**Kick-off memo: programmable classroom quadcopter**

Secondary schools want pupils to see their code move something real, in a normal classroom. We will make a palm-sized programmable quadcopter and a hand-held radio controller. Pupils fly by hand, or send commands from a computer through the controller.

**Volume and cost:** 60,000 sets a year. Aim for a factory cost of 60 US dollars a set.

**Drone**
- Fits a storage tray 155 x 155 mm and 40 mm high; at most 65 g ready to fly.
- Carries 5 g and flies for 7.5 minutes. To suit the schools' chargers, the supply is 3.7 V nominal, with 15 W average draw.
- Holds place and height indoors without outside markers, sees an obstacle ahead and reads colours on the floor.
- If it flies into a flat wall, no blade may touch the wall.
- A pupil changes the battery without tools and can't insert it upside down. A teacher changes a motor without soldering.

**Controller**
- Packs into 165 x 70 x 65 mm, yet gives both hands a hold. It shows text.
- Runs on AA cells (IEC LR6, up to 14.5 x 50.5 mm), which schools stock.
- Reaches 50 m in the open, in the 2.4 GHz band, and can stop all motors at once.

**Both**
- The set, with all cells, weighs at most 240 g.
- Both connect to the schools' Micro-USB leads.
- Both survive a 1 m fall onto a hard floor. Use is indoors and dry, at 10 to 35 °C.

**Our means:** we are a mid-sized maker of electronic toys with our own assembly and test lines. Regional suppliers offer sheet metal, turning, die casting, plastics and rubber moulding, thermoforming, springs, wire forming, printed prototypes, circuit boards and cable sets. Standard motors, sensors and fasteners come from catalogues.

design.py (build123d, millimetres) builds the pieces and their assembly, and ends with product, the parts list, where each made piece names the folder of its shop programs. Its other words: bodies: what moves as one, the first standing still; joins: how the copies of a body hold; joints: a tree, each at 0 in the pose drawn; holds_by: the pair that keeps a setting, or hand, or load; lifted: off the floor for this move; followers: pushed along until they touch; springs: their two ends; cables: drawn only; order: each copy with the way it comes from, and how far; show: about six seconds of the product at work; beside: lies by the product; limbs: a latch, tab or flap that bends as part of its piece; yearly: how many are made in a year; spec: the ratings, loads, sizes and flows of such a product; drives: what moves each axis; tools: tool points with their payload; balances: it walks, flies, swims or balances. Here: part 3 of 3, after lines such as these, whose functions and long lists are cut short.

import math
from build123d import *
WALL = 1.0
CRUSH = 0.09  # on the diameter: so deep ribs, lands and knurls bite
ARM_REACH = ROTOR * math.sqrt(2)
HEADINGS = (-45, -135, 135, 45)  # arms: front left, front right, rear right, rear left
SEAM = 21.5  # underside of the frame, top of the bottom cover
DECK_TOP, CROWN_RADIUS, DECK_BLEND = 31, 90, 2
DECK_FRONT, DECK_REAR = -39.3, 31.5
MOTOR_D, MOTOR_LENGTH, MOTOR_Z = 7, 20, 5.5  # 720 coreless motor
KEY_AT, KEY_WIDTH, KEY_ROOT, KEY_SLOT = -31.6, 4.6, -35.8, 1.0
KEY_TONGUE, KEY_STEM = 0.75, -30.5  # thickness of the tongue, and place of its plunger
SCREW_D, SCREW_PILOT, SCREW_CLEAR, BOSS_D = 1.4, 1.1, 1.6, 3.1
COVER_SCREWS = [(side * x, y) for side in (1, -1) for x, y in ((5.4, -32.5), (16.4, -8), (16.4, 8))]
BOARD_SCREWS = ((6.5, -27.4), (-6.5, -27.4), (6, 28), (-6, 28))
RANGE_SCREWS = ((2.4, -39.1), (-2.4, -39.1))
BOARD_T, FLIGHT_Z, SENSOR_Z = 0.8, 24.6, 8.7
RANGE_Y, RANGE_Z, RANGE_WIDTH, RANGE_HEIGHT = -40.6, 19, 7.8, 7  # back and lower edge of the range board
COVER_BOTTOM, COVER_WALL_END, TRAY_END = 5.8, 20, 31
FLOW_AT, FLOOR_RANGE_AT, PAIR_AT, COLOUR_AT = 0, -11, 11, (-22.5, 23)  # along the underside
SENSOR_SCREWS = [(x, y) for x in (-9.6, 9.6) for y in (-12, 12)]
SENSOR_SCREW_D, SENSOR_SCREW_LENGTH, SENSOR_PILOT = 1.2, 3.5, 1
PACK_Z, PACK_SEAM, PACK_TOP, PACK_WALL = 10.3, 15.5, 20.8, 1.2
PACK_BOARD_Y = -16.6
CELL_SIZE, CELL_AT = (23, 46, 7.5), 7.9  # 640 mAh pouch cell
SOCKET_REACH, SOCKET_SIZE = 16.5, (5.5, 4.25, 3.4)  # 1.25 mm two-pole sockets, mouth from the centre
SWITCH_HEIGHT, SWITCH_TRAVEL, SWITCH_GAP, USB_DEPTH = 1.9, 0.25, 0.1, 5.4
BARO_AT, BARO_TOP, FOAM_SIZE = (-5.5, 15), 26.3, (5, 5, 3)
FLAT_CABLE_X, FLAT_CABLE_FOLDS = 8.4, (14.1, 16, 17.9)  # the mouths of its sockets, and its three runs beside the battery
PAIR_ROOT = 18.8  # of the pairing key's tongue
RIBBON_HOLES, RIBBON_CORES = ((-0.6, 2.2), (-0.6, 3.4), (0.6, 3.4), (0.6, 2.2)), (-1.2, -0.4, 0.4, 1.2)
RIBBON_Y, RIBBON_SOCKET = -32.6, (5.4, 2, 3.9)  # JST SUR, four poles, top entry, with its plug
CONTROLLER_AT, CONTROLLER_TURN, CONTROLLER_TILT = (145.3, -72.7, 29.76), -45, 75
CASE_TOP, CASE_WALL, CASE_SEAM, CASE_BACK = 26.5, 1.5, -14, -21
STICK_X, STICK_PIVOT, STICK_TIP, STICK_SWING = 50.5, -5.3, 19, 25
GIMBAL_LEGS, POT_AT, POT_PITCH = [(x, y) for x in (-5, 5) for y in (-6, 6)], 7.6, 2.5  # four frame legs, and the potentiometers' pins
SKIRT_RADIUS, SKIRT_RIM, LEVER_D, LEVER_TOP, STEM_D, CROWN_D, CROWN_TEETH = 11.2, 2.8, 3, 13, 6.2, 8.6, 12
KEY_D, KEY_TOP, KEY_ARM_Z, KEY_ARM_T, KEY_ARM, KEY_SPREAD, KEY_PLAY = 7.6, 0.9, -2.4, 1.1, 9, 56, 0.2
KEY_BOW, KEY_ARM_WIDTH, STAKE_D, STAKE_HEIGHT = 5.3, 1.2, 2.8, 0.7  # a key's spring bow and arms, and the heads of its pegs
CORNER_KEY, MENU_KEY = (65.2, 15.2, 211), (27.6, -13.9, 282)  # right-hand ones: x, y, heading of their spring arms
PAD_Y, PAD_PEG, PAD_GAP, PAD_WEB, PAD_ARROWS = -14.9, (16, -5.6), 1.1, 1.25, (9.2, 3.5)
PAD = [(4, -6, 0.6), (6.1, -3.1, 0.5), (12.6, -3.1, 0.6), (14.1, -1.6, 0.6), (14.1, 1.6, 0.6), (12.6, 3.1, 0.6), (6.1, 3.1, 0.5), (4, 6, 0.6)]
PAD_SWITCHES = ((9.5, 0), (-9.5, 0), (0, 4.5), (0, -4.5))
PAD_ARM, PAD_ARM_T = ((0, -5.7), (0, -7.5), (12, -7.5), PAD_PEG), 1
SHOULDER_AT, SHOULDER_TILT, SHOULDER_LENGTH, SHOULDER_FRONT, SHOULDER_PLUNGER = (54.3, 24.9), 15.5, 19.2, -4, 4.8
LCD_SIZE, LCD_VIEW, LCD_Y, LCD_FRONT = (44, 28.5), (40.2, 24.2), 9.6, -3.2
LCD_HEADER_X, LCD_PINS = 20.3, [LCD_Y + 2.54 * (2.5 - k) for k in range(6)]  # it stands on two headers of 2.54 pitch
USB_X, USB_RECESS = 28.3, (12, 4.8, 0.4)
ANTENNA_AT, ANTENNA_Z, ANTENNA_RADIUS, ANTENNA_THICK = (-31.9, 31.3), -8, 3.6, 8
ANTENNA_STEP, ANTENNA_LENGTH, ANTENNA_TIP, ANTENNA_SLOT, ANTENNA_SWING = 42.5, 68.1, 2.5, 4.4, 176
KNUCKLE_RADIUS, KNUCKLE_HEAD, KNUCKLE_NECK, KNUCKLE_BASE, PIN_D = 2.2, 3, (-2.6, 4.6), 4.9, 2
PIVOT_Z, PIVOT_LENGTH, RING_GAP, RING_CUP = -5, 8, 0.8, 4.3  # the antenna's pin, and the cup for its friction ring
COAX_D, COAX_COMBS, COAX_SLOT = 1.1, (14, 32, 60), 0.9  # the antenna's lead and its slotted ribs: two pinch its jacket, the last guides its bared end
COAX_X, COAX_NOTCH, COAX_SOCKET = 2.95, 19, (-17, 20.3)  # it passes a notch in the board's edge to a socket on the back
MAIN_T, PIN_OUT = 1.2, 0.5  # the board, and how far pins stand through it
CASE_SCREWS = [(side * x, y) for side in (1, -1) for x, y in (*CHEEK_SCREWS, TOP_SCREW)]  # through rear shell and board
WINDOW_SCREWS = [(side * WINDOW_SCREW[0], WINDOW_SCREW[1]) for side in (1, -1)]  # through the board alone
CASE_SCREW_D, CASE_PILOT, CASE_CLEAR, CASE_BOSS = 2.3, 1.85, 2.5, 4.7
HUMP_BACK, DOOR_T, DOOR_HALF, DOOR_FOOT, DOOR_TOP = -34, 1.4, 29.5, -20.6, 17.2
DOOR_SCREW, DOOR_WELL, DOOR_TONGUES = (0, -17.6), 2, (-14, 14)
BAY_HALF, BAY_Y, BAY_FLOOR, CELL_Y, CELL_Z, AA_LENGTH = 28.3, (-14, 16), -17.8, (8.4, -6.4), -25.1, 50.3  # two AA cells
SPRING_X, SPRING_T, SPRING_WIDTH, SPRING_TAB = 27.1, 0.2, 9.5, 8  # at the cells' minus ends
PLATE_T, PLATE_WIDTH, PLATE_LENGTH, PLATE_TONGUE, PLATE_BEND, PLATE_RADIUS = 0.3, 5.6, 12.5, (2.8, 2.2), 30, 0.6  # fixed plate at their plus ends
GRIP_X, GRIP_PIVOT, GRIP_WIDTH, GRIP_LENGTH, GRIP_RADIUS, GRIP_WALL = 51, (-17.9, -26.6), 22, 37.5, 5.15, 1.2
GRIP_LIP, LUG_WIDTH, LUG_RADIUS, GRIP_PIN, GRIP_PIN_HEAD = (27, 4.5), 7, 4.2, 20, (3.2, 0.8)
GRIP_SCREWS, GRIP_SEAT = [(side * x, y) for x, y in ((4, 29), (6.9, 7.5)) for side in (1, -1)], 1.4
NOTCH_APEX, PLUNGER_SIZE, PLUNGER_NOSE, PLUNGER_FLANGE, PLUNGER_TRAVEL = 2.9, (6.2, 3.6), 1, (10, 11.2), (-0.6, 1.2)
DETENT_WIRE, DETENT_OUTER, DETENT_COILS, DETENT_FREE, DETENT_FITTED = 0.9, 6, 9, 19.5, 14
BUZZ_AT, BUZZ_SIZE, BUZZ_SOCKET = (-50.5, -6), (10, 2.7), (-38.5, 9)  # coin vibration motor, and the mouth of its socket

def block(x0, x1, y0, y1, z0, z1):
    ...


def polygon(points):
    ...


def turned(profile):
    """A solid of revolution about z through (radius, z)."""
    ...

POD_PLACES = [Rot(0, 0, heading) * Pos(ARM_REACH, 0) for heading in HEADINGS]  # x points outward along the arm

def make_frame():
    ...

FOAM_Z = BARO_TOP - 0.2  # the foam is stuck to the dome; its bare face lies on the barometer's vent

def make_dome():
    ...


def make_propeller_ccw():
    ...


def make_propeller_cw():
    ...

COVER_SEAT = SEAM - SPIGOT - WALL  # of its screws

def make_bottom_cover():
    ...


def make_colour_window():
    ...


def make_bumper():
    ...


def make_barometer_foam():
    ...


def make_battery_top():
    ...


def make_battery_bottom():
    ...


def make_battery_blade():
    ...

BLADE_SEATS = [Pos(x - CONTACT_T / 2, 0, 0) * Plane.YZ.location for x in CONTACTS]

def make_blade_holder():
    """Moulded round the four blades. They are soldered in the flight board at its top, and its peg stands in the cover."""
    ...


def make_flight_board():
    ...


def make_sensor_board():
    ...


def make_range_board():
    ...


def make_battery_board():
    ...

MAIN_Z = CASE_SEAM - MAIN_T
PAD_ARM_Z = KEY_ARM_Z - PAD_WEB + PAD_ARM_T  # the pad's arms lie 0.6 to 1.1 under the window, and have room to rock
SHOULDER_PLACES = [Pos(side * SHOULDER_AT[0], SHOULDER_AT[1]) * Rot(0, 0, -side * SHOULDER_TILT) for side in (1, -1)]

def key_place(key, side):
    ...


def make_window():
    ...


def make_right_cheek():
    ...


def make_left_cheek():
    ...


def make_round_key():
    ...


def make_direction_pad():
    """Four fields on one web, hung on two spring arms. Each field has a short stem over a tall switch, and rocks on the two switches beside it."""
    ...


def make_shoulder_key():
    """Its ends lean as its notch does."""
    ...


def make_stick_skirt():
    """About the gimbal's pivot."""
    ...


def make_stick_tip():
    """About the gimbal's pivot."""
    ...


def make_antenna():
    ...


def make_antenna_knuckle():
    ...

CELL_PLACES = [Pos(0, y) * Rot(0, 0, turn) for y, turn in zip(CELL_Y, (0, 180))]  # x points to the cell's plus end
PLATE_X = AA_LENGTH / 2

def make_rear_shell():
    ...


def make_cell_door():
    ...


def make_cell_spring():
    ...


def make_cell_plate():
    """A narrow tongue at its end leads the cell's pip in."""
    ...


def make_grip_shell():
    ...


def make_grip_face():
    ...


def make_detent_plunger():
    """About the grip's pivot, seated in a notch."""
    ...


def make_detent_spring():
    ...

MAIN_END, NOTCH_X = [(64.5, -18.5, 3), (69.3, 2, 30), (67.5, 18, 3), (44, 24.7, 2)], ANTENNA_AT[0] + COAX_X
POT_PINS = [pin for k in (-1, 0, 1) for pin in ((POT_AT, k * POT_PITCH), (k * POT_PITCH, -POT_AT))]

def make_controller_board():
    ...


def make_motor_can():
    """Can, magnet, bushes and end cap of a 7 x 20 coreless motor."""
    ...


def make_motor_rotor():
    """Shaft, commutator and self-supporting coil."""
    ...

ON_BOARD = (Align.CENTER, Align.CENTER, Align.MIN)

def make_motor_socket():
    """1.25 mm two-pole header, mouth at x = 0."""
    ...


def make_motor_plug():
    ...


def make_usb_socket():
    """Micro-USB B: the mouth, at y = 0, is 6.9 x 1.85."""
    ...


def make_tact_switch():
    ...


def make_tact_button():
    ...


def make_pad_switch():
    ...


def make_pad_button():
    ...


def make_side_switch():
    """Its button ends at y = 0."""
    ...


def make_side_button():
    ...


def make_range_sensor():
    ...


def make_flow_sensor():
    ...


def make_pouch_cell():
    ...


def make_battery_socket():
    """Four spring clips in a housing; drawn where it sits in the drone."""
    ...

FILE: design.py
def make_range_socket():
    width, depth, height = RIBBON_SOCKET
    with BuildPart() as socket:
        Box(width, depth, height - 1, align=ON_BOARD)
        add(block(0.6 - width / 2, width / 2 - 0.6, 0.3 - depth / 2, depth / 2 - 0.3, 0.6, height), mode=Mode.SUBTRACT)
    return socket.part


def make_range_plug():
    width, depth, height = RIBBON_SOCKET
    with BuildPart() as plug:
        add([block(0.58 - width / 2, width / 2 - 0.58, 0.28 - depth / 2, depth / 2 - 0.28, 0.6, height), block(-width / 2, width / 2, 0.28 - depth / 2, depth / 2 - 0.28, height - 0.8, height)])
    return plug.part

def tapping_screw(d, length, washer=0.0, low=False):
    head, height = 1.92 * d, (0.42 if low else 0.83) * d
    seat = [(washer / 2, 0), (washer / 2, 0.3), (head / 2, 0.3)] if washer else [(head / 2, 0)]
    with BuildPart() as screw:
        with BuildSketch(Plane.XZ):
            Polygon((0, -length), (0.1 * d, -length), (d / 2, 0.8 * d - length), (d / 2, 0), *seat, (head / 2, 0.58 * height), (0.34 * head, height), (0, height), align=None)
        revolve(axis=Axis.Z)
        with BuildSketch(Plane.XY.offset(height)):  # cross recess
            Rectangle(d, 0.25 * d)
            Rectangle(0.25 * d, d)
        extrude(amount=-0.6 * height, mode=Mode.SUBTRACT)
    return screw.part


def make_cover_screw():
    return tapping_screw(SCREW_D, 5)


def make_board_screw():
    return tapping_screw(SCREW_D, 4)


def make_sensor_screw():
    return tapping_screw(SENSOR_SCREW_D, SENSOR_SCREW_LENGTH, low=True)


def make_range_screw():
    return tapping_screw(SCREW_D, 4, washer=4.5)


def make_case_screw():
    return tapping_screw(CASE_SCREW_D, 8)


def knurl(d, z0, z1):
    """A straight knurl on a shaft."""
    crests = [Vector((d + CRUSH) / 2 if k % 2 else d / 2 - 0.06, 0, z0).rotate(Axis.Z, 15 * k) for k in range(24)]
    return Solid.extrude(polygon(crests), (0, 0, z1 - z0))


def knurled_pin(length, start, end):
    with BuildPart() as pin:
        Cylinder(PIN_D / 2, length, align=ON_BOARD)
        chamfer(pin.edges().filter_by(GeomType.CIRCLE), 0.2)
        add(knurl(PIN_D, start, end))
    return pin.part


def make_antenna_pin():
    return knurled_pin(PIVOT_LENGTH, 0.3, 2.7)


def make_friction_ring():
    with BuildPart() as ring:
        Torus(PIN_D / 2 + 0.5, 0.5)
    return ring.part


def make_grip_pin():
    """Its head stops it in the grip's seat."""
    head, height = GRIP_PIN_HEAD
    with BuildPart() as pin:
        add(knurled_pin(GRIP_PIN, GRIP_PIN / 2 - 3, GRIP_PIN / 2 + 3))
        add(turned([(0, 0.3), (PIN_D / 2, 0.3), (PIN_D / 2, 0), (head / 2, 0), (head / 2, 0.2 - height), (head / 2 - 0.2, -height), (0, -height)]))
    return pin.part


def fan(half, height):
    """The room that a bar of that half width sweeps as it swings about z = 0."""
    swing = math.radians(STICK_SWING)
    reach = half / math.cos(swing)
    return [(reach, 0), (reach + height * math.tan(swing), height), (-reach - height * math.tan(swing), height), (-reach, 0)]


def make_gimbal_body():
    """About its pivot: the cage on its four legs, with its two potentiometers; the yoke turns in it about x."""
    base = CASE_SEAM - STICK_PIVOT
    with BuildPart() as body:
        add([block(-6.3, 6.3, -6.3, 6.3, base, 4), block(6.3, 8.3, -4.7, 4.7, base, 1.5), block(-4.7, 4.7, -8.3, -6.3, base, 1.5)])
        for pins, (a, b) in ((GIMBAL_LEGS, (0.55, 0.3)), (POT_PINS, (0.3, 0.3))):
            add([block(x - a, x + a, y - b, y + b, base, base - MAIN_T - PIN_OUT) for x, y in pins])
        Cylinder(3.55, 10.6, rotation=(0, 90, 0), mode=Mode.SUBTRACT)
        with BuildSketch(Plane.YZ):
            Polygon(*fan(2, 4.1), align=None)
        extrude(amount=4.6, both=True, mode=Mode.SUBTRACT)
    return body.part


def make_gimbal_yoke():
    """The lever turns in it about y."""
    with BuildPart() as yoke:
        Cylinder(3.5, 10.5, rotation=(0, 90, 0))
        Cylinder(2.55, 4.1, rotation=(90, 0, 0), mode=Mode.SUBTRACT)
        with BuildSketch(Plane.XZ):
            Polygon(*fan(2, 4.1), align=None)
        extrude(amount=2.05, both=True, mode=Mode.SUBTRACT)
    return yoke.part


def make_gimbal_lever():
    with BuildPart() as lever:
        Cylinder(2.5, 4.02, rotation=(90, 0, 0))
        Cylinder(2, 7.5, align=ON_BOARD)
        Cylinder(LEVER_D / 2, LEVER_TOP - STICK_PIVOT, align=ON_BOARD)
        add(knurl(LEVER_D, 7.5, LEVER_TOP - STICK_PIVOT - 0.5))
    return lever.part


def make_lcd_glass():
    with BuildPart() as glass:
        with Locations((0, LCD_Y, LCD_FRONT - 1)):
            Box(*LCD_VIEW, 2)
    return glass.part


def make_lcd_backlight():
    with BuildPart() as light:
        with Locations((0, LCD_Y, LCD_FRONT - 2.1)):
            Box(*LCD_SIZE, 4)
        with Locations((0, LCD_Y, LCD_FRONT - 1)):
            Box(*LCD_VIEW, 2, mode=Mode.SUBTRACT)
    return light.part


def make_lcd_header():
    """The display module's own pins, in their spacer."""
    with BuildPart() as header:
        add(block(-1.27, 1.27, LCD_PINS[0] + 1.27, LCD_PINS[-1] - 1.27, CASE_SEAM, LCD_FRONT - 4.1))
        add([block(-0.32, 0.32, y - 0.32, y + 0.32, CASE_SEAM, MAIN_Z - PIN_OUT) for y in LCD_PINS])
    return header.part


def make_vibration_motor():
    with BuildPart() as motor:
        Cylinder(BUZZ_SIZE[0] / 2, BUZZ_SIZE[1], align=ON_BOARD)
    return motor.part


def make_aa_cell():
    with BuildPart() as cell:
        Cylinder(7.15, AA_LENGTH - 1.2, align=ON_BOARD)
        chamfer(cell.edges().filter_by(GeomType.CIRCLE), 0.45)
        Cylinder(2.55, AA_LENGTH, align=ON_BOARD)
    return cell.part


# ---- Places ----
FLIP = Rot(0, 180, 0)
HAND = Pos(CONTROLLER_AT) * Rot(0, 0, CONTROLLER_TURN) * Rot(CONTROLLER_TILT, 0, 0)
ROTORS = [Pos(place.position) for place in POD_PLACES]
BLADE_PLACES = [place * Rot(0, 0, 90) for place in POD_PLACES]
SOCKET_PLACES = [*(Rot(0, 0, heading) * Pos(SOCKET_REACH, 0, FLIGHT_Z) * Rot(180, 0, 0) for heading in HEADINGS), HAND * Pos(*BUZZ_SOCKET, MAIN_Z) * FLIP]
RANGE_PLACE = Pos(0, RANGE_Y, SEAM) * Rot(90, 0, 0)
RIBBON_PLACE = Pos(0, RIBBON_Y, FLIGHT_Z) * FLIP
PACK_BOARD_PLACE = Pos(0, PACK_BOARD_Y, (PACK_Z + PACK_TOP) / 2) * Rot(90, 0, 0)
STICK_PLACES = [HAND * Pos(side * STICK_X, 0, STICK_PIVOT) for side in (-1, 1)]
KEY_PLACES = [key_place(key, side) for key in (CORNER_KEY, MENU_KEY) for side in (-1, 1)]
SWITCH_SPOTS = [(place.position.X, place.position.Y, 90) for place in KEY_PLACES]  # x, y, turn
ANTENNA_PLACE = HAND * Pos(*ANTENNA_AT, ANTENNA_Z)
GRIP_PLACES = [HAND * Pos(side * GRIP_X, *GRIP_PIVOT) for side in (-1, 1)]
SWITCH_PLACES = [Pos(0, KEY_STEM, FLIGHT_Z + BOARD_T) * Rot(0, 0, 90), Pos(0, PAIR_AT, SENSOR_Z) * FLIP,
                 *(HAND * Pos(x, y, CASE_SEAM) * Rot(0, 0, turn) for x, y, turn in SWITCH_SPOTS)]
PAD_SWITCH_PLACES = [HAND * Pos(x, PAD_Y + y, CASE_SEAM) for x, y in PAD_SWITCHES]
SIDE_SWITCH_PLACES = [HAND * place * Pos(0, -SHOULDER_PLUNGER, CASE_SEAM) for place in SHOULDER_PLACES]
DRONE_USB_Y, HAND_USB_Y = DECK_REAR - 0.1, CASE_TOP - 0.2

if __name__ == "__main__":
    can, rotor, bumper, socket, plug = make_motor_can(), make_motor_rotor(), make_bumper(), make_motor_socket(), make_motor_plug()
    clockwise, anticlockwise, blade, colour_window = make_propeller_cw(), make_propeller_ccw(), make_battery_blade(), make_colour_window()
    usb, range_sensor = make_usb_socket(), make_range_sensor()
    switch, button, side_switch, side_button = make_tact_switch(), make_tact_button(), make_side_switch(), make_side_button()
    cover_screw, board_screw, range_screw, case_screw = make_cover_screw(), make_board_screw(), make_range_screw(), make_case_screw()
    gimbal, yoke, lever, stick_skirt, stick_tip = make_gimbal_body(), make_gimbal_yoke(), make_gimbal_lever(), make_stick_skirt(), make_stick_tip()
    round_key, shoulder_key, cell_spring, aa_cell = make_round_key(), make_shoulder_key(), make_cell_spring(), make_aa_cell()
    grip_shell, grip_face, grip_pin, plunger, detent_spring = make_grip_shell(), make_grip_face(), make_grip_pin(), make_detent_plunger(), make_detent_spring()
    sensor_screw, cell_plate, lcd_header, pad_switch, pad_button = make_sensor_screw(), make_cell_plate(), make_lcd_header(), make_pad_switch(), make_pad_button()
    assembly = Compound(children=[
        Location() * make_frame(),  # Frame-1
        Location() * make_dome(),  # Dome-1
        Location() * make_bottom_cover(),  # Bottom cover-1
        *[place * bumper for place in ROTORS],  # Bumper
        *[place * Pos(0, 0, MOTOR_Z) * can for place in ROTORS],  # Motor can
        *[place * Pos(0, 0, MOTOR_Z) * rotor for place in ROTORS],  # Motor rotor
        BLADE_PLACES[0] * clockwise,  # Red propeller CW-1
        BLADE_PLACES[1] * anticlockwise,  # Red propeller CCW-1
        BLADE_PLACES[2] * clockwise,  # Black propeller CW-1
        BLADE_PLACES[3] * anticlockwise,  # Black propeller CCW-1
        Pos(0, 0, FLIGHT_Z) * make_flight_board(),  # Flight board-1
        *[place * socket for place in SOCKET_PLACES],  # Motor socket
        *[place * plug for place in SOCKET_PLACES],  # Motor plug
        *[seat * blade for seat in BLADE_SEATS],  # Battery blade
        Location() * make_blade_holder(),  # Blade holder-1
        RIBBON_PLACE * make_range_socket(),  # Range socket-1
        RIBBON_PLACE * make_range_plug(),  # Range plug-1
        Pos(0, DRONE_USB_Y, FLIGHT_Z) * FLIP * usb,  # USB socket-1
        *[place * switch for place in SWITCH_PLACES],  # Tact switch
        *[place * button for place in SWITCH_PLACES],  # Tact button
        Pos(*BARO_AT, FOAM_Z) * make_barometer_foam(),  # Barometer foam-1
        *[Pos(x, y, FLIGHT_Z) * FLIP * board_screw for x, y in BOARD_SCREWS],  # Board screw
        RANGE_PLACE * make_range_board(),  # Range board-1
        RANGE_PLACE * Pos(0, 0, BOARD_T) * range_sensor,  # Range sensor-1
        *[Pos(x, y, RANGE_Z) * FLIP * range_screw for x, y in RANGE_SCREWS],  # Range screw
        Pos(0, 0, SENSOR_Z) * make_sensor_board(),  # Sensor board-1
        Pos(0, FLOOR_RANGE_AT, SENSOR_Z) * FLIP * range_sensor,  # Range sensor-2
        Pos(0, FLOW_AT, SENSOR_Z) * FLIP * make_flow_sensor(),  # Flow sensor-1
        *[Pos(x, y, SENSOR_Z + BOARD_T) * sensor_screw for x, y in SENSOR_SCREWS],  # Sensor screw
        *[Pos(0, y, COVER_BOTTOM) * colour_window for y in COLOUR_AT],  # Colour window
        *[Pos(x, y, COVER_SEAT) * FLIP * cover_screw for x, y in COVER_SCREWS],  # Cover screw
        Location() * make_battery_bottom(),  # Battery bottom-1
        Location() * make_battery_top(),  # Battery top-1
        Pos(0, CELL_AT, PACK_Z + PACK_WALL + CELL_SIZE[2] / 2) * make_pouch_cell(),  # Pouch cell-1
        PACK_BOARD_PLACE * make_battery_board(),  # Battery board-1
        Location() * make_battery_socket(),  # Battery socket-1
        HAND * make_window(),  # Window-1
        HAND * make_left_cheek(),  # Left cheek-1
        HAND * make_right_cheek(),  # Right cheek-1
        HAND * make_rear_shell(),  # Rear shell-1
        HAND * make_cell_door(),  # Cell door-1
        HAND * Pos(0, 0, MAIN_Z) * make_controller_board(),  # Controller board-1
        HAND * make_lcd_backlight(),  # LCD backlight-1
        HAND * make_lcd_glass(),  # LCD glass-1
        *[HAND * Pos(side * LCD_HEADER_X, 0) * lcd_header for side in (1, -1)],  # LCD header
        HAND * Pos(USB_X, HAND_USB_Y, CASE_SEAM) * usb,  # USB socket-2
        *[place * side_switch for place in SIDE_SWITCH_PLACES],  # Side switch
        *[place * side_button for place in SIDE_SWITCH_PLACES],  # Side button
        *[place * pad_switch for place in PAD_SWITCH_PLACES],  # Pad switch
        *[place * pad_button for place in PAD_SWITCH_PLACES],  # Pad button
        *[HAND * place * round_key for place in KEY_PLACES],  # Round key
        HAND * Pos(0, PAD_Y) * make_direction_pad(),  # Direction pad-1
        *[HAND * place * shoulder_key for place in SHOULDER_PLACES],  # Shoulder key
        *[place * gimbal for place in STICK_PLACES],  # Gimbal body
        *[place * yoke for place in STICK_PLACES],  # Gimbal yoke
        *[place * lever for place in STICK_PLACES],  # Gimbal lever
        *[place * stick_skirt for place in STICK_PLACES],  # Stick skirt
        *[place * stick_tip for place in STICK_PLACES],  # Stick tip
        ANTENNA_PLACE * make_antenna_knuckle(),  # Antenna knuckle-1
        ANTENNA_PLACE * make_antenna(),  # Antenna-1
        ANTENNA_PLACE * Pos(0, 0, PIVOT_Z) * make_antenna_pin(),  # Antenna pin-1
        ANTENNA_PLACE * Pos(0, 0, (RING_GAP - ANTENNA_SLOT) / 2) * make_friction_ring(),  # Friction ring-1
        *[HAND * place * Pos(-SPRING_X, 0, MAIN_Z) * Rot(0, 0, 180) * cell_spring for place in CELL_PLACES],  # Cell spring
        *[HAND * place * Pos(PLATE_X + PLATE_T, 0, MAIN_Z) * cell_plate for place in CELL_PLACES],  # Cell plate
        *[HAND * place * Pos(-AA_LENGTH / 2, 0, CELL_Z) * Rot(0, 90, 0) * aa_cell for place in CELL_PLACES],  # AA cell
        HAND * Pos(*BUZZ_AT, CASE_BACK + CASE_WALL) * make_vibration_motor(),  # Vibration motor-1
        *[HAND * Pos(x, y, MAIN_Z) * FLIP * case_screw for x, y in WINDOW_SCREWS],  # Case screw
        *[HAND * Pos(x, y, MAIN_Z - CASE_WALL) * FLIP * case_screw for x, y in CASE_SCREWS],  # Case screw
        HAND * Pos(*DOOR_SCREW, HUMP_BACK + DOOR_WELL) * FLIP * case_screw,  # Case screw-9
        *[place * grip_shell for place in GRIP_PLACES],  # Grip shell
        *[place * grip_face for place in GRIP_PLACES],  # Grip face
        *[place * Rot(0, -side * 90, 0) * Pos(0, 0, -GRIP_PIN / 2 - 0.05) * grip_pin for side, place in zip((-1, 1), GRIP_PLACES)],  # Grip pin
        *[place * plunger for place in GRIP_PLACES],  # Detent plunger
        *[place * Pos(0, PLUNGER_FLANGE[1]) * Rot(-90, 0, 0) * detent_spring for place in GRIP_PLACES],  # Detent spring
        *[place * Pos(x, y, -GRIP_SEAT) * FLIP * cover_screw for place in GRIP_PLACES for x, y in GRIP_SCREWS],  # Grip screw
    ])


def spot(place, x=0.0, y=0.0, z=0.0):
    return [round(v, 3) for v in (place * Pos(x, y, z)).position]


def way(place, x, y, z):
    return [round(b - a, 5) for a, b in zip(place.position, (place * Pos(x, y, z)).position)]


def copies(name, last, first=1):
    return [f"{name}-{k}" for k in range(first, last + 1)]


def lead(d, finish, place, *points, body="frame"):
    """A cable through (point, direction) pairs given in the coordinates of place."""
    return {"d": d, "finish": finish, "through": [[body, spot(place, *point), way(place, *heading)] for point, heading in points]}


def motor_lead(place, side, finish):
    """From the end cap up the chimney, along the arm's channel and into the plug."""
    y, z, up, inward = side * 0.42, FLIGHT_Z - 1.2, (0, 0, 1), (-1, 0, 0)
    return lead(0.7, finish, place, ((-2.4, y, MOTOR_Z), (-0.5, 0, -1)), ((-3.6, y, 4.6), inward), ((-4.5, y, 6.2), up), ((-4.6, y, 16), up),
                ((-6.4, y, 21.3), (-0.6, 0, 1)), ((-9.8, y, z), inward), ((-24, y, z), inward), ((SOCKET_REACH + 1 - ARM_REACH, y * 1.4, z - 0.4), inward))


def ribbon_core(x, z, pin):
    """From a hole of the range board, between its screws' bosses, round a loop and up into the plug."""
    end, down = FLIGHT_Z - RIBBON_SOCKET[2], RANGE_Y + 1.5 + 0.9 * z
    return lead(0.4, "grey plastic", Location(), ((x, RANGE_Y, SEAM + z), BACK), ((x, down - 1.5, SEAM + z), BACK), ((x, down + 0.2, SEAM + z - 1.8), DOWN),
                ((pin, -36.1, 18), DOWN), ((pin, RIBBON_Y - 1.75, 16), BACK), ((pin, RIBBON_Y, 18), UP), ((pin, RIBBON_Y, end), UP))


def flat_core(y):
    """From the flight board's socket down, up and down again to the sensor board's."""
    first, second, third = FLAT_CABLE_FOLDS
    top, low, high, foot, out, inward = FLIGHT_Z - 0.6, 11.5, 21.5, SENSOR_Z - 0.6, (1, 0, 0), (-1, 0, 0)
    path = [((FLAT_CABLE_X, top), out), ((first - 1.5, top), out), ((first, top - 1.5), DOWN), ((first, low), DOWN), (((first + second) / 2, low - 0.95), out), ((second, low), UP),
            ((second, high), UP), (((second + third) / 2, high + 0.95), out), ((third, high), DOWN), ((third, low - 0.5), DOWN), ((first + 0.9, foot), inward), ((FLAT_CABLE_X, foot), inward)]
    return lead(0.3, "white plastic", Location(), *(((x, y, z), heading) for (x, z), heading in path))


def made(folder, material, finish, **more):
    return {"folder": folder, "material": material, "finish": finish, **more}


def bought(name, material, finish, grams, **more):
    return {"bought": name, "material": material, "finish": finish, "grams": grams, **more}


def swing(lever):
    """Degrees through which a lever of that length turns to take up the gap and work a switch."""
    return round(math.degrees((SWITCH_GAP + SWITCH_TRAVEL) / lever), 2)


def own_thread(d, pitch, length):
    return [{"male": True, "d": d, "pitch": -pitch, "from": [0, 0, 0], "to": [0, 0, -length]}]


def switch_unit(k):
    return [f"Tact switch-{k}", f"Tact button-{k}"]


def put(names, heading, travel):
    return {"put": [names] if isinstance(names, str) else names, "from": heading, "travel": travel}


UP, DOWN, BACK = [0, 0, 1], [0, 0, -1], [0, 1, 0]
FACE, REAR, RIGHT, TOP = way(HAND, 0, 0, 1), way(HAND, 0, 0, -1), way(HAND, 1, 0, 0), way(HAND, 0, 1, 0)
ROTOR_NAMES = ("front left rotor", "front right rotor", "rear right rotor", "rear left rotor")
PROPELLERS = ("Red propeller CW-1", "Red propeller CCW-1", "Black propeller CW-1", "Black propeller CCW-1")
SPINS = (-1, 1, -1, 1)  # seen from above
SIDES = ("left", "right")
MOTOR = "coreless DC motor 720, 7 x 20, 1 mm shaft, 3.7 V 2.3 A, 0.75 ohm, 50,000 rpm unloaded"
TACT, SIDE_TACT = "tactile switch 4.2 x 2.8, 1.6 N, 50 mA", "side-push tactile switch 4.7 x 3.5, 1.6 N, 50 mA"
PAD_TACT = "tactile switch 4.5 x 4.5 x 9, 1.6 N, 50 mA"
GIMBAL = "two-axis thumb joystick, 2 x 10k, spring centred, four frame legs, knurled 3 mm lever"
LCD = "LCD module 128 x 64 with backlight, 3.3 V, two 6-pin headers"
GREY, BLACK, RED = "#4a4a4e plastic", "#2b2b2c plastic", "#d62b31 plastic"
ROUND_KEYS = ("home key", "power key", "left menu key", "right menu key")
# The antenna's lead, from its socket round a loop of slack in the hump and through the board's notch into the knuckle
COAX_LOOP = (((*COAX_SOCKET, MAIN_Z - 1.7), (1, 0, -0.3)), ((-11.5, 20.3, -22), (0, 0, -1)), ((-18, 20.3, -27), (-1, 0, 0)), ((-24, 20.3, -27), (-1, 0, 0)),
             ((NOTCH_X, 20.3, -21), (0, 0, 1)), ((NOTCH_X, 20.3, -12), (0, 0, 1)), ((NOTCH_X, 23.8, ANTENNA_Z - 0.3), (0, 1, 0)), ((NOTCH_X, 27.4, ANTENNA_Z - 0.3), (0, 1, 0)))
KEY_HINGE = KEY_ARM * math.cos(math.radians(KEY_SPREAD))
# Switches that a key works: name, number of the switch, and the limb whose stem stands over it
PRESSED = [("action key", 1, "action key"), ("pairing key", 2, "pairing key"), *((name, k, name) for k, name in enumerate(ROUND_KEYS, 3))]
# The pad rocks onto its upper and lower switch in the same way: it sinks 0.1 and turns 3.2 degrees, which lifts an arm's root by 0.35 of the 0.6 under the window
PAD_KEYS = ("trim right", "trim left")
PAD_BOX = [[-PAD[3][0] - 0.1, PAD[0][1] - 0.1, CASE_SEAM], [PAD[3][0] + 0.1, 0.1 - PAD[0][1], KEY_TOP + 1]]

product = {
    "name": "CoDrone EDU quadcopter with its controller",
    "yearly": 60000,
    "pieces": {
        "Frame": made("frame", "PP", "#4b4c60 plastic"),
        "Dome": made("dome", "PC", "#dcdcdc plastic"),
        "Bottom cover": made("bottom_cover", "ABS", "#303032 plastic"),
        "Bumper": made("bumper", "silicone", "light grey rubber"),
        "Red propeller CW": made("propeller_cw", "PA6", RED),
        "Red propeller CCW": made("propeller_ccw", "PA6", RED),
        "Black propeller CW": made("propeller_cw", "PA6", "#3a3a3a plastic"),
        "Black propeller CCW": made("propeller_ccw", "PA6", "#3a3a3a plastic"),
        "Flight board": made("flight_board", "FR4", "green"),
        "Range board": made("range_board", "FR4", "black"),
        "Sensor board": made("sensor_board", "FR4", "green"),
        "Battery board": made("battery_board", "FR4", "green"),
        "Battery blade": made("battery_blade", "brass C260", "gold"),
        "Blade holder": made("blade_holder", "PA6-GF30", BLACK),
        "Barometer foam": made("barometer_foam", "foam", "black foam"),
        "Colour window": made("colour_window", "PC", "clear"),
        "Battery top": made("battery_top", "ABS", "#3c3f48 plastic"),
        "Battery bottom": made("battery_bottom", "ABS", "#3c3f48 plastic"),
        "Window": made("window", "PC", "#141416 clear", set=True),
        "Left cheek": made("left_cheek", "ABS", GREY, set=True),
        "Right cheek": made("right_cheek", "ABS", GREY, set=True),
        "Rear shell": made("rear_shell", "ABS", BLACK),
        "Cell door": made("cell_door", "ABS", BLACK),
        "Controller board": made("controller_board", "FR4", "black"),
        "Round key": made("round_key", "ABS", "#3a3a3c plastic"),
        "Direction pad": made("direction_pad", "ABS", "#3a3a3c plastic"),
        "Shoulder key": made("shoulder_key", "ABS", "#3a3a3c plastic"),
        "Stick skirt": made("stick_skirt", "ABS", BLACK),
        "Stick tip": made("stick_tip", "ABS", "#18181a plastic"),
        "Antenna": made("antenna", "ABS", BLACK),
        "Antenna knuckle": made("antenna_knuckle", "PA6-GF30", BLACK),
        "Cell spring": made("cell_spring", "spring steel", "nickel", flexible=True),
        "Cell plate": made("cell_plate", "steel DC01", "nickel"),
        "Grip shell": made("grip_shell", "ABS", GREY),
        "Grip face": made("grip_face", "ABS", GREY),
        "Detent plunger": made("detent_plunger", "acetal (POM)", "black plastic"),
        "Detent spring": made("detent_spring", "spring steel", "steel"),
        "Motor can": bought(MOTOR, "steel", "nickel", 3.2),
        "Motor rotor": bought(MOTOR, "steel", "steel", 0.5),
        "Motor socket": bought("header 1.25 mm, 2 poles, right angle, 2.5 A", "PA6", "white plastic", 0.06),
        "Motor plug": bought("crimp plug 1.25 mm, 2 poles, keyed, 2.5 A", "PA6", "white plastic", 0.05),
        "Range socket": bought("header JST BM04B-SURS-TF, 0.8 mm, 4 poles, top entry", "PA6", "white plastic", 0.03),
        "Range plug": bought("plug JST 04SUR-32S, 0.8 mm, 4 poles, keyed, 0.5 A", "PA6", "white plastic", 0.02),
        "USB socket": bought("Micro-USB B socket", "stainless steel", "nickel", 0.2),
        "Tact switch": bought(TACT, "PA6", "steel", 0.04),
        "Tact button": bought(TACT, "PA6", "black plastic", 0.003),
        "Pad switch": bought(PAD_TACT, "PA6", "steel", 0.12),
        "Pad button": bought(PAD_TACT, "PA6", "black plastic", 0.04),
        "Side switch": bought(SIDE_TACT, "PA6", "steel", 0.06),
        "Side button": bought(SIDE_TACT, "PA6", "black plastic", 0.006),
        "Range sensor": bought("time-of-flight sensor VL53L0X, 3 V", "plastic", "black plastic", 0.03),
        "Flow sensor": bought("optical flow sensor PMW3901 with lens", "plastic", "black plastic", 0.2),
        "Pouch cell": bought("lithium polymer cell 752346, 3.7 V 640 mAh 20C", "aluminium", "aluminium", 15.1),
        "Battery socket": bought("battery blade socket, 4 poles at 2.5 mm, 10 A", "PA6", "black plastic", 0.35),
        "Gimbal body": bought(GIMBAL, "steel", "steel", 4.5),
        "Gimbal yoke": bought(GIMBAL, "acetal", "white plastic", 0.5),
        "Gimbal lever": bought(GIMBAL, "steel", "steel", 1.3),
        "LCD glass": bought(LCD, "glass", "#66736a paint", 4.8),
        "LCD backlight": bought(LCD, "acrylic", "#222224 plastic", 3.5),
        "LCD header": bought(LCD, "brass", "black plastic", 0.5),
        "Vibration motor": bought("coin vibration motor 10 x 2.7, 3 V 80 mA", "steel", "steel", 1),
        "AA cell": {"bought": "CELL AA", "grams": 23},
        "Friction ring": {"bought": "ORING 2x1"},
        "Antenna pin": bought("knurled pin 2 x 8", "steel", "nickel", 0.2),
        "Grip pin": bought("headed centre-knurled pin 2 x 20", "steel", "nickel", 0.5),
        "Cover screw": {"bought": "TAPPING 1.4x5"},
        "Grip screw": {"bought": "TAPPING 1.4x5"},
        "Board screw": {"bought": "TAPPING 1.4x4"},
        "Case screw": {"bought": "TAPPING 2.3x8"},
        "Range screw": bought("washer-head tapping screw 1.4 x 4, head 4.5", "steel", "nickel", 0.1, threads=own_thread(SCREW_D, 0.6, 4)),
        "Sensor screw": bought("wafer-head tapping screw 1.2 x 3.5", "steel", "nickel", 0.04, threads=own_thread(SENSOR_SCREW_D, 0.4, SENSOR_SCREW_LENGTH)),
    },
    "bodies": {
        "frame": ["Frame-1"],
        **{name: [f"Motor rotor-{k}", propeller] for k, (name, propeller) in enumerate(zip(ROTOR_NAMES, PROPELLERS), 1)},
        **{f"{side} yoke": [f"Gimbal yoke-{k}"] for k, side in enumerate(SIDES, 1)},
        **{f"{side} stick": [f"Gimbal lever-{k}", f"Stick skirt-{k}", f"Stick tip-{k}"] for k, side in enumerate(SIDES, 1)},
        **{f"{name} button": [f"Tact button-{k}"] for name, k, _ in PRESSED},
        **{f"{name} button": [f"Pad button-{k}"] for k, name in enumerate(PAD_KEYS, 1)},
        **{f"{side} shoulder key": [f"Shoulder key-{k}"] for k, side in enumerate(SIDES[::-1], 1)},
        **{f"{side} shoulder button": [f"Side button-{k}"] for k, side in enumerate(SIDES[::-1], 1)},
        "antenna": ["Antenna-1", "Antenna pin-1"],
        **{f"{side} grip": [f"Grip shell-{k}", f"Grip face-{k}", *copies("Grip screw", 4 * k, 4 * k - 3), f"Detent spring-{k}"] for k, side in enumerate(SIDES, 1)},
        **{f"{side} plunger": [f"Detent plunger-{k}"] for k, side in enumerate(SIDES, 1)},
    },
    "joins": [
        *[[name, "Frame-1", how] for name in copies("Motor can", 4) for how in ("press", "snap")],
        *[[propeller, name, "press"] for propeller, name in zip(PROPELLERS, copies("Motor rotor", 4))],
        *[[a, b, "press"] for a, b in zip(copies("Motor plug", 5), copies("Motor socket", 5))],  # keyed plugs that pull out by hand
        *[[name, "Flight board-1", "solder"] for name in (*copies("Motor socket", 4), *copies("Battery blade", 4), "Range socket-1", "USB socket-1", "Tact switch-1")],
        *[["Blade holder-1", name, "overmould"] for name in copies("Battery blade", 4)],
        ["Range plug-1", "Range socket-1", "press"],
        ["Barometer foam-1", "Dome-1", "glue"],  # open-cell, self-adhesive on its upper face only
        ["Range sensor-1", "Range board-1", "solder"],
        *[[name, "Sensor board-1", "solder"] for name in ("Range sensor-2", "Flow sensor-1", "Tact switch-2")],
        *[[name, "Bottom cover-1", "glue"] for name in copies("Colour window", 2)],
        ["Battery socket-1", "Battery board-1", "solder"],
        ["Pouch cell-1", "Battery bottom-1", "glue"],  # double-sided tape
        ["Battery top-1", "Battery bottom-1", "glue"],
        ["Battery top-1", "Bottom cover-1", "snap"],  # round detents: the battery slides right out backward by hand, which switches the drone off
        *[[name, "Controller board-1", "solder"]
          for name in (*copies("Gimbal body", 2), *copies("Tact switch", 6, 3), *copies("Pad switch", 4), *copies("Side switch", 2), *copies("Cell spring", 2), *copies("Cell plate", 2),
                       *copies("LCD header", 2), "USB socket-2", "Motor socket-5")],
        *[[f"{piece}-{k}", f"Gimbal lever-{k}", "press"] for k in (1, 2) for piece in ("Stick skirt", "Stick tip")],
        *[[shell, key, "stake"] for key, shell in zip((*copies("Round key", 4), "Direction pad-1"), ("Left cheek-1", "Right cheek-1", "Window-1", "Window-1", "Window-1"))],
        ["Antenna pin-1", "Antenna-1", "press"],
        *[[name, "Rear shell-1", "press"] for name in copies("Grip pin", 2)],
        ["Vibration motor-1", "Rear shell-1", "glue"],  # self-adhesive, in a cradle
    ],

    "joints": [
        *[{"name": name, "type": "hinge", "on": "frame", "moves": name, "at": spot(place, z=MOTOR_Z + MOTOR_LENGTH), "axis": [0, 0, spin]}
          for name, place, spin in zip(ROTOR_NAMES, ROTORS, SPINS)],
        # A thumb holds a stick over; springs inside the bought gimbal centre it
        *[{"name": name, "type": "hinge", "on": "frame", "moves": f"{side} yoke", "at": spot(place), "axis": way(HAND, -1, 0, 0), "range": [-STICK_SWING, STICK_SWING], "holds_by": "hand"}
          for name, side, place in zip(("throttle stick", "pitch stick"), SIDES, STICK_PLACES)],
        *[{"name": name, "type": "hinge", "on": f"{side} yoke", "moves": f"{side} stick", "at": spot(place), "axis": TOP, "range": [-STICK_SWING, STICK_SWING], "holds_by": "hand"}
          for name, side, place in zip(("yaw stick", "roll stick"), SIDES, STICK_PLACES)],
        {"name": "antenna", "type": "hinge", "on": "frame", "moves": "antenna", "at": spot(ANTENNA_PLACE), "axis": FACE, "range": [0, ANTENNA_SWING],
         "holds_by": ["Friction ring-1", "Antenna-1"]},
        *[{"name": f"{side} grip", "type": "hinge", "on": "frame", "moves": f"{side} grip", "at": spot(place), "axis": way(HAND, -1, 0, 0), "range": [0, 180],
           "holds_by": [f"Detent plunger-{k}", "Rear shell-1"], "lifted": True} for k, (side, place) in enumerate(zip(SIDES, GRIP_PLACES), 1)],
        *[{"name": f"{side} detent", "type": "slide", "on": f"{side} grip", "moves": f"{side} plunger", "at": spot(place, y=PLUNGER_FLANGE[0]), "axis": TOP, "range": list(PLUNGER_TRAVEL)}
          for side, place in zip(SIDES, GRIP_PLACES)],
        *[{"name": f"{name} switch", "type": "slide", "on": "frame", "moves": f"{name} button", "at": spot(place), "axis": REAR, "range": [0, SWITCH_TRAVEL]}
          for name, place in zip(PAD_KEYS, PAD_SWITCH_PLACES)],
        *[{"name": f"{name} switch", "type": "slide", "on": "frame", "moves": f"{name} button", "at": spot(SWITCH_PLACES[k - 1]), "axis": way(SWITCH_PLACES[k - 1], 0, 0, -1),
           "range": [0, SWITCH_TRAVEL]} for name, k, _ in PRESSED],
        *[{"name": f"{side} shoulder {joint}", "type": "slide", "on": "frame", "moves": f"{side} shoulder {body}", "at": spot(place), "axis": way(place, 0, -1, 0), "range": [0, SWITCH_TRAVEL]}
          for side, place in zip(SIDES[::-1], SIDE_SWITCH_PLACES) for joint, body in (("key", "key"), ("switch", "button"))],
    ],
    # A key stops on its switch's floor, wherever the tolerances put that; its arms (2.6 N a mm at most) can't hold the switch shut. The ranges are nominal
    "limbs": [
        {"name": "action key", "of": "Frame-1", "box": [[-KEY_WIDTH / 2 - 0.02, KEY_ROOT, FLIGHT_Z + 2], [KEY_WIDTH / 2 + 0.02, KEY_AT + KEY_WIDTH / 2 + 0.02, DECK_TOP + 1]],
         "at": [0, KEY_ROOT, DECK_TOP - WALL / 2], "axis": [-1, 0, 0], "range": [0, swing(KEY_STEM - KEY_ROOT + 0.7)]},
        {"name": "pairing key", "of": "Bottom cover-1", "box": [[-KEY_WIDTH / 2 - 0.02, PAIR_AT - KEY_WIDTH / 2 - 0.02, COVER_BOTTOM - 0.5], [KEY_WIDTH / 2 + 0.02, PAIR_ROOT, SENSOR_Z]],
         "at": [0, PAIR_ROOT, COVER_BOTTOM + WALL / 2], "axis": [-1, 0, 0], "range": [0, swing(PAIR_ROOT - PAIR_AT + 0.8)]},
        *[{"name": name, "of": f"Round key-{k}", "box": [[-KEY_D, -KEY_BOW, CASE_SEAM], [KEY_BOW + 1, KEY_BOW, KEY_TOP + 1]],
           "at": spot(HAND * place, KEY_HINGE, 0, KEY_ARM_Z - KEY_ARM_T / 2), "axis": way(HAND * place, 0, -1, 0), "range": [0, swing(KEY_HINGE + 0.8)]}
          for k, (name, place) in enumerate(zip(ROUND_KEYS, KEY_PLACES), 1)],
        {"name": "pad", "of": "Direction pad-1", "box": PAD_BOX, "at": spot(HAND, 0, PAD_Y, PAD_ARM_Z - PAD_ARM_T / 2), "axis": TOP,
         "range": [side * swing(PAD_SWITCHES[0][0] + 0.95) for side in (-1, 1)]},
    ],
    "followers": [
        *[{"joint": f"{name} switch", "between": [f"Tact button-{k}", key], "toward": -1} for name, k, key in PRESSED],
        *[{"joint": f"{side} shoulder switch", "between": [f"Side button-{k}", f"Shoulder key-{k}"], "toward": -1} for k, side in enumerate(SIDES[::-1], 1)],
        *[{"joint": f"{name} switch", "between": [f"Pad button-{k}", "pad"], "toward": -1} for k, name in enumerate(PAD_KEYS, 1)],
        *[{"joint": f"{side} detent", "between": [f"Detent plunger-{k}", "Rear shell-1"], "toward": -1} for k, side in enumerate(SIDES, 1)],
    ],
    "springs": [{"copy": f"Detent spring-{k}", "from": [f"{side} plunger", spot(place, y=PLUNGER_FLANGE[1])], "to": [f"{side} grip", spot(place, y=PLUNGER_FLANGE[1] + DETENT_FITTED)]}
                for k, (side, place) in enumerate(zip(SIDES, GRIP_PLACES), 1)],
    # 0.71 mN m an ampere, 0.75 ohm. At full throttle a rotor turns at 26,800 rpm, takes 2.3 A and lifts 33 g: the four lift 2.1 times the drone and its payload.
    # It hovers on 0.78 mN m and 1.1 A at 59% duty, and bears 1.3 A for good.
    "drives": [{"joint": name, "by": [f"Motor can-{k}", f"Motor rotor-{k}"], "rated": 0.0009, "peak": 0.0016, "speed": 160000} for k, name in enumerate(ROTOR_NAMES, 1)],
    "tools": [{"on": "Bottom cover-1", "at": [0, 0, COVER_BOTTOM], "payload_kg": 0.005}],
    "balances": True,
    "beside": ["Rear shell-1"],
    # Drone rails. VBAT: the pouch cell, 3.7 V, 9.2 A at full throttle and 2.5 to 4 A in flight, by its tabs, the battery board's protection (from 14 A), the socket and the two outer blades.
    #   The two inner blades lead the pack's thermistor to the processor, which lands a hot or low pack.
    #   VSYS: VBAT, or USB through a diode, for the lights. +3V0: a regulator on the flight board (0.1 A) and one on the sensor board. +1V8: 10 mA, for the flow sensor.
    #   Each motor: VBAT and a low-side MOSFET with a freewheel diode, by its own pair and plug. A blocked motor would take 4.9 A: a shunt and its amplifier let the processor hold each to 2.5 A and stop it.
    #   The left shoulder key with the throttle down cuts all four by radio; gate pull-downs hold them off. A TVS array guards the USB lines, here and in the controller.
    #   Front range sensor: +3V0 and I2C by a four-core ribbon and plug. Flow, floor range and colour sensors, lights and pairing key: by the 14-way flat cable.
    # Controller rails. VCELL: two AA cells, 3.2 down to 2.1 V, 0.5 A at most, by two springs, two plates and a resettable fuse. VSYS: VCELL, or USB through a diode.
    #   VBOOST: 3.7 V, stepped up from VSYS. +3V3: a regulator on that, 0.22 A, for every load. The power key or USB starts both; the processor holds them on and lets go. Off, under 20 uA flow.
    #   Sticks, keys, LCD and buzzer are on the board; the vibration motor has a MOSFET and a plugged pair, the antenna a plugged coaxial lead whose bared end radiates.
    "cables": [
        *[motor_lead(place, side, finish) for place, spin in zip(POD_PLACES, SPINS)
          for side, finish in zip((1, -1), ("red plastic", "blue plastic") if spin < 0 else ("white plastic", "black plastic"))],
        *[ribbon_core(*hole, x) for hole, x in zip(RIBBON_HOLES, RIBBON_CORES)],
        # One 14-way flat cable, 60 long, folded twice beside the battery, so that the cover can lie beside the frame while it is latched; drawn core by core
        *[flat_core(0.5 * k - 3.25) for k in range(14)],
        # The cell's two flat tabs, 3 wide, soldered to the battery board
        *[lead(0.5, finish, Location(), ((x, CELL_AT - CELL_SIZE[1] / 2, 18.2), (0, -1, 0)), ((x, PACK_BOARD_Y, 18.2), (0, -1, 0))) for x, finish in ((7.5, "red plastic"), (-7.5, "black plastic"))],
        {"d": COAX_D, "finish": "grey plastic", "through": [
            *(["frame", spot(HAND, *point), way(HAND, *heading)] for point, heading in COAX_LOOP),
            ["antenna", spot(ANTENNA_PLACE, 8, 0.8), RIGHT], *(["antenna", spot(ANTENNA_PLACE, x, 1.7), RIGHT] for x in (COAX_COMBS[0], ANTENNA_LENGTH - 2))]},
        *[lead(0.6, finish, HAND, ((BUZZ_AT[0] + BUZZ_SIZE[0] / 2, BUZZ_AT[1] + y, -18.4), (1, 0, 0)), ((-40.5 - y, -1.5, -17.5), (0, 1, 0)), ((-47, 2.5 - y, -17.5), (-1, 0, 0)),
               ((-54 + y, 5.8, -17.5), (0, 1, 0)), ((-48, BUZZ_SOCKET[1] - y, -17), (1, 0, 0)), ((BUZZ_SOCKET[0] - 1, BUZZ_SOCKET[1] - y, MAIN_Z - 1.6), (1, 0, 0)))
          for y, finish in ((0.6, "red plastic"), (-0.6, "blue plastic"))],
    ],
    "order": [
        {"put": ["Frame-1"]},
        {"group": "dome", "steps": [{"put": ["Dome-1"]}, put("Barometer foam-1", DOWN, 10)]},
        put("@dome", DOWN, 35),
        {"group": "range", "steps": [{"put": ["Range board-1"]}, put("Range sensor-1", [0, -1, 0], 5)]},
        put("@range", DOWN, 28),
        put(copies("Range screw", 2), DOWN, 22),
        {"group": "contacts", "steps": [{"put": copies("Battery blade", 4)}, put("Blade holder-1", [0, -1, 0], 12)]},  # moulded round the blades
        {"group": "flight", "steps": [{"put": ["Flight board-1"]}, put([*copies("Motor socket", 4), "USB socket-1", "Range socket-1"], DOWN, 10),
                                      put("@contacts", DOWN, 10), put(switch_unit(1), UP, 10)]},
        put("@flight", DOWN, 30),
        put(copies("Board screw", 4), DOWN, 30),
        put("Range plug-1", DOWN, 25),
        put(copies("Bumper", 4), UP, 35),
        *[put([f"Motor can-{k}", f"Motor rotor-{k}"], UP, 30) for k in range(1, 5)],  # each comes with its leads and plug, which go down the chimney first
        *[{"put": [f"Motor plug-{k}"], "path": [way(place, 3.3, 0, 0), [0, 0, -25]]} for k, place in enumerate(SOCKET_PLACES[:4], 1)],
        {"group": "sensors", "steps": [{"put": ["Sensor board-1"]}, put(["Range sensor-2", "Flow sensor-1"], DOWN, 10), put(switch_unit(2), DOWN, 10)]},
        {"group": "cover", "steps": [{"put": ["Bottom cover-1"]}, put(copies("Colour window", 2), UP, 20), put("@sensors", UP, 20), put(copies("Sensor screw", 4), UP, 20)]},
        put("@cover", DOWN, 25),
        put(copies("Cover screw", 6), DOWN, 25),
        put(list(PROPELLERS), UP, 12),
        {"group": "protection", "steps": [{"put": ["Battery board-1"]}, put("Battery socket-1", [0, -1, 0], 8)]},
        {"group": "battery", "steps": [{"put": ["Battery bottom-1"]}, put("@protection", UP, 12), put("Pouch cell-1", UP, 12), put("Battery top-1", UP, 12)]},
        put("@battery", BACK, 100),
        {"group": "main board", "steps": [
            {"put": ["Controller board-1"]},
            put("USB socket-2", FACE, 10),
            *[put(switch_unit(k), FACE, 10) for k in range(3, 7)],
            *[put([f"Pad switch-{k}", f"Pad button-{k}"], FACE, 10) for k in range(1, 5)],
            *[put([f"Side switch-{k}", f"Side button-{k}"], FACE, 10) for k in (1, 2)],
            put([*copies("Cell spring", 2), *copies("Cell plate", 2), "Motor socket-5"], REAR, 10),
            put(["LCD backlight-1", "LCD glass-1", *copies("LCD header", 2)], FACE, 15),
            *[put([f"Gimbal body-{k}", f"Gimbal yoke-{k}", f"Gimbal lever-{k}"], FACE, 15) for k in (1, 2)],
            put(copies("Stick skirt", 2), FACE, 20),
            put(copies("Stick tip", 2), FACE, 12)]},
        {"group": "aerial", "steps": [{"put": ["Antenna knuckle-1"]}, put("Friction ring-1", REAR, 5), put("Antenna-1", TOP, 10), put("Antenna pin-1", REAR, 10)]},
        {"group": "back", "steps": [{"put": ["Rear shell-1"]}, put("Vibration motor-1", FACE, 15)]},
        *[{"group": f"{side} detent", "steps": [{"put": [f"Detent plunger-{k}"]}, put(f"Detent spring-{k}", TOP, 5)]} for k, side in enumerate(SIDES, 1)],
        *[{"group": f"{side} handle", "steps": [{"put": [f"Grip shell-{k}"]}, put(f"@{side} detent", REAR, 10), put(f"Grip face-{k}", REAR, 10),
                                                put(copies("Grip screw", 4 * k, 4 * k - 3), REAR, 15)]}
          for k, side in enumerate(SIDES, 1)],
        {"group": "controller", "steps": [
            {"put": ["Window-1"]},
            put(["Left cheek-1", "Right cheek-1"], FACE, 20),  # onto the window's tongues; the board's dowel holes then locate all three
            put([*copies("Round key", 4), "Direction pad-1", *copies("Shoulder key", 2)], REAR, 20),  # then the ten pegs are heat staked
            put("@aerial", REAR, 15),
            put("@main board", REAR, 40),
            put(copies("Case screw", 2), REAR, 25),
            {"put": ["Motor plug-5"], "path": [way(SOCKET_PLACES[4], 3.3, 0, 0), way(HAND, 0, 0, -10)]},
            put("@back", REAR, 25),
            put(copies("Case screw", 8, 3), REAR, 30),
            *[{"put": [f"@{side} handle"], "path": [way(HAND, 0, 1.5, 0), way(HAND, 0, 0, -20)]} for side in SIDES],
            put("Grip pin-1", way(HAND, -1, 0, 0), 35),
            put("Grip pin-2", RIGHT, 35),
            put(copies("AA cell", 2), REAR, 25),
            {"put": ["Cell door-1"], "path": [way(HAND, 0, -2.3, 0), way(HAND, 0, 0, -12)]},
            put("Case screw-9", REAR, 15)]},
        put("@controller", UP, 70),
    ],
    "show": [
        {"move": {"antenna": 90}, "seconds": 1},
        {"move": {"power key": swing(KEY_HINGE + 0.8)}, "seconds": 0.2},
        {"move": {"power key": 0}, "light": True, "seconds": 0.3},
        {"move": {"throttle stick": 20, **dict.fromkeys(ROTOR_NAMES, 1080)}, "seconds": 1.5},
        {"move": {"pitch stick": 18, "roll stick": 15, **dict.fromkeys(ROTOR_NAMES, 3240)}, "seconds": 1.3, "steady": True},
        {"move": {"throttle stick": 10, "yaw stick": -18, "pitch stick": 0, "roll stick": 0, **dict.fromkeys(ROTOR_NAMES, 5400)}, "seconds": 1.3, "steady": True},
        {"move": {"throttle stick": 0, "yaw stick": 0, **dict.fromkeys(ROTOR_NAMES, 6840)}, "seconds": 1.6},
    ],
    "spec": {"grams": 216, "volts": 3.7, "watts": 15, "run_hours": 0.125},
}
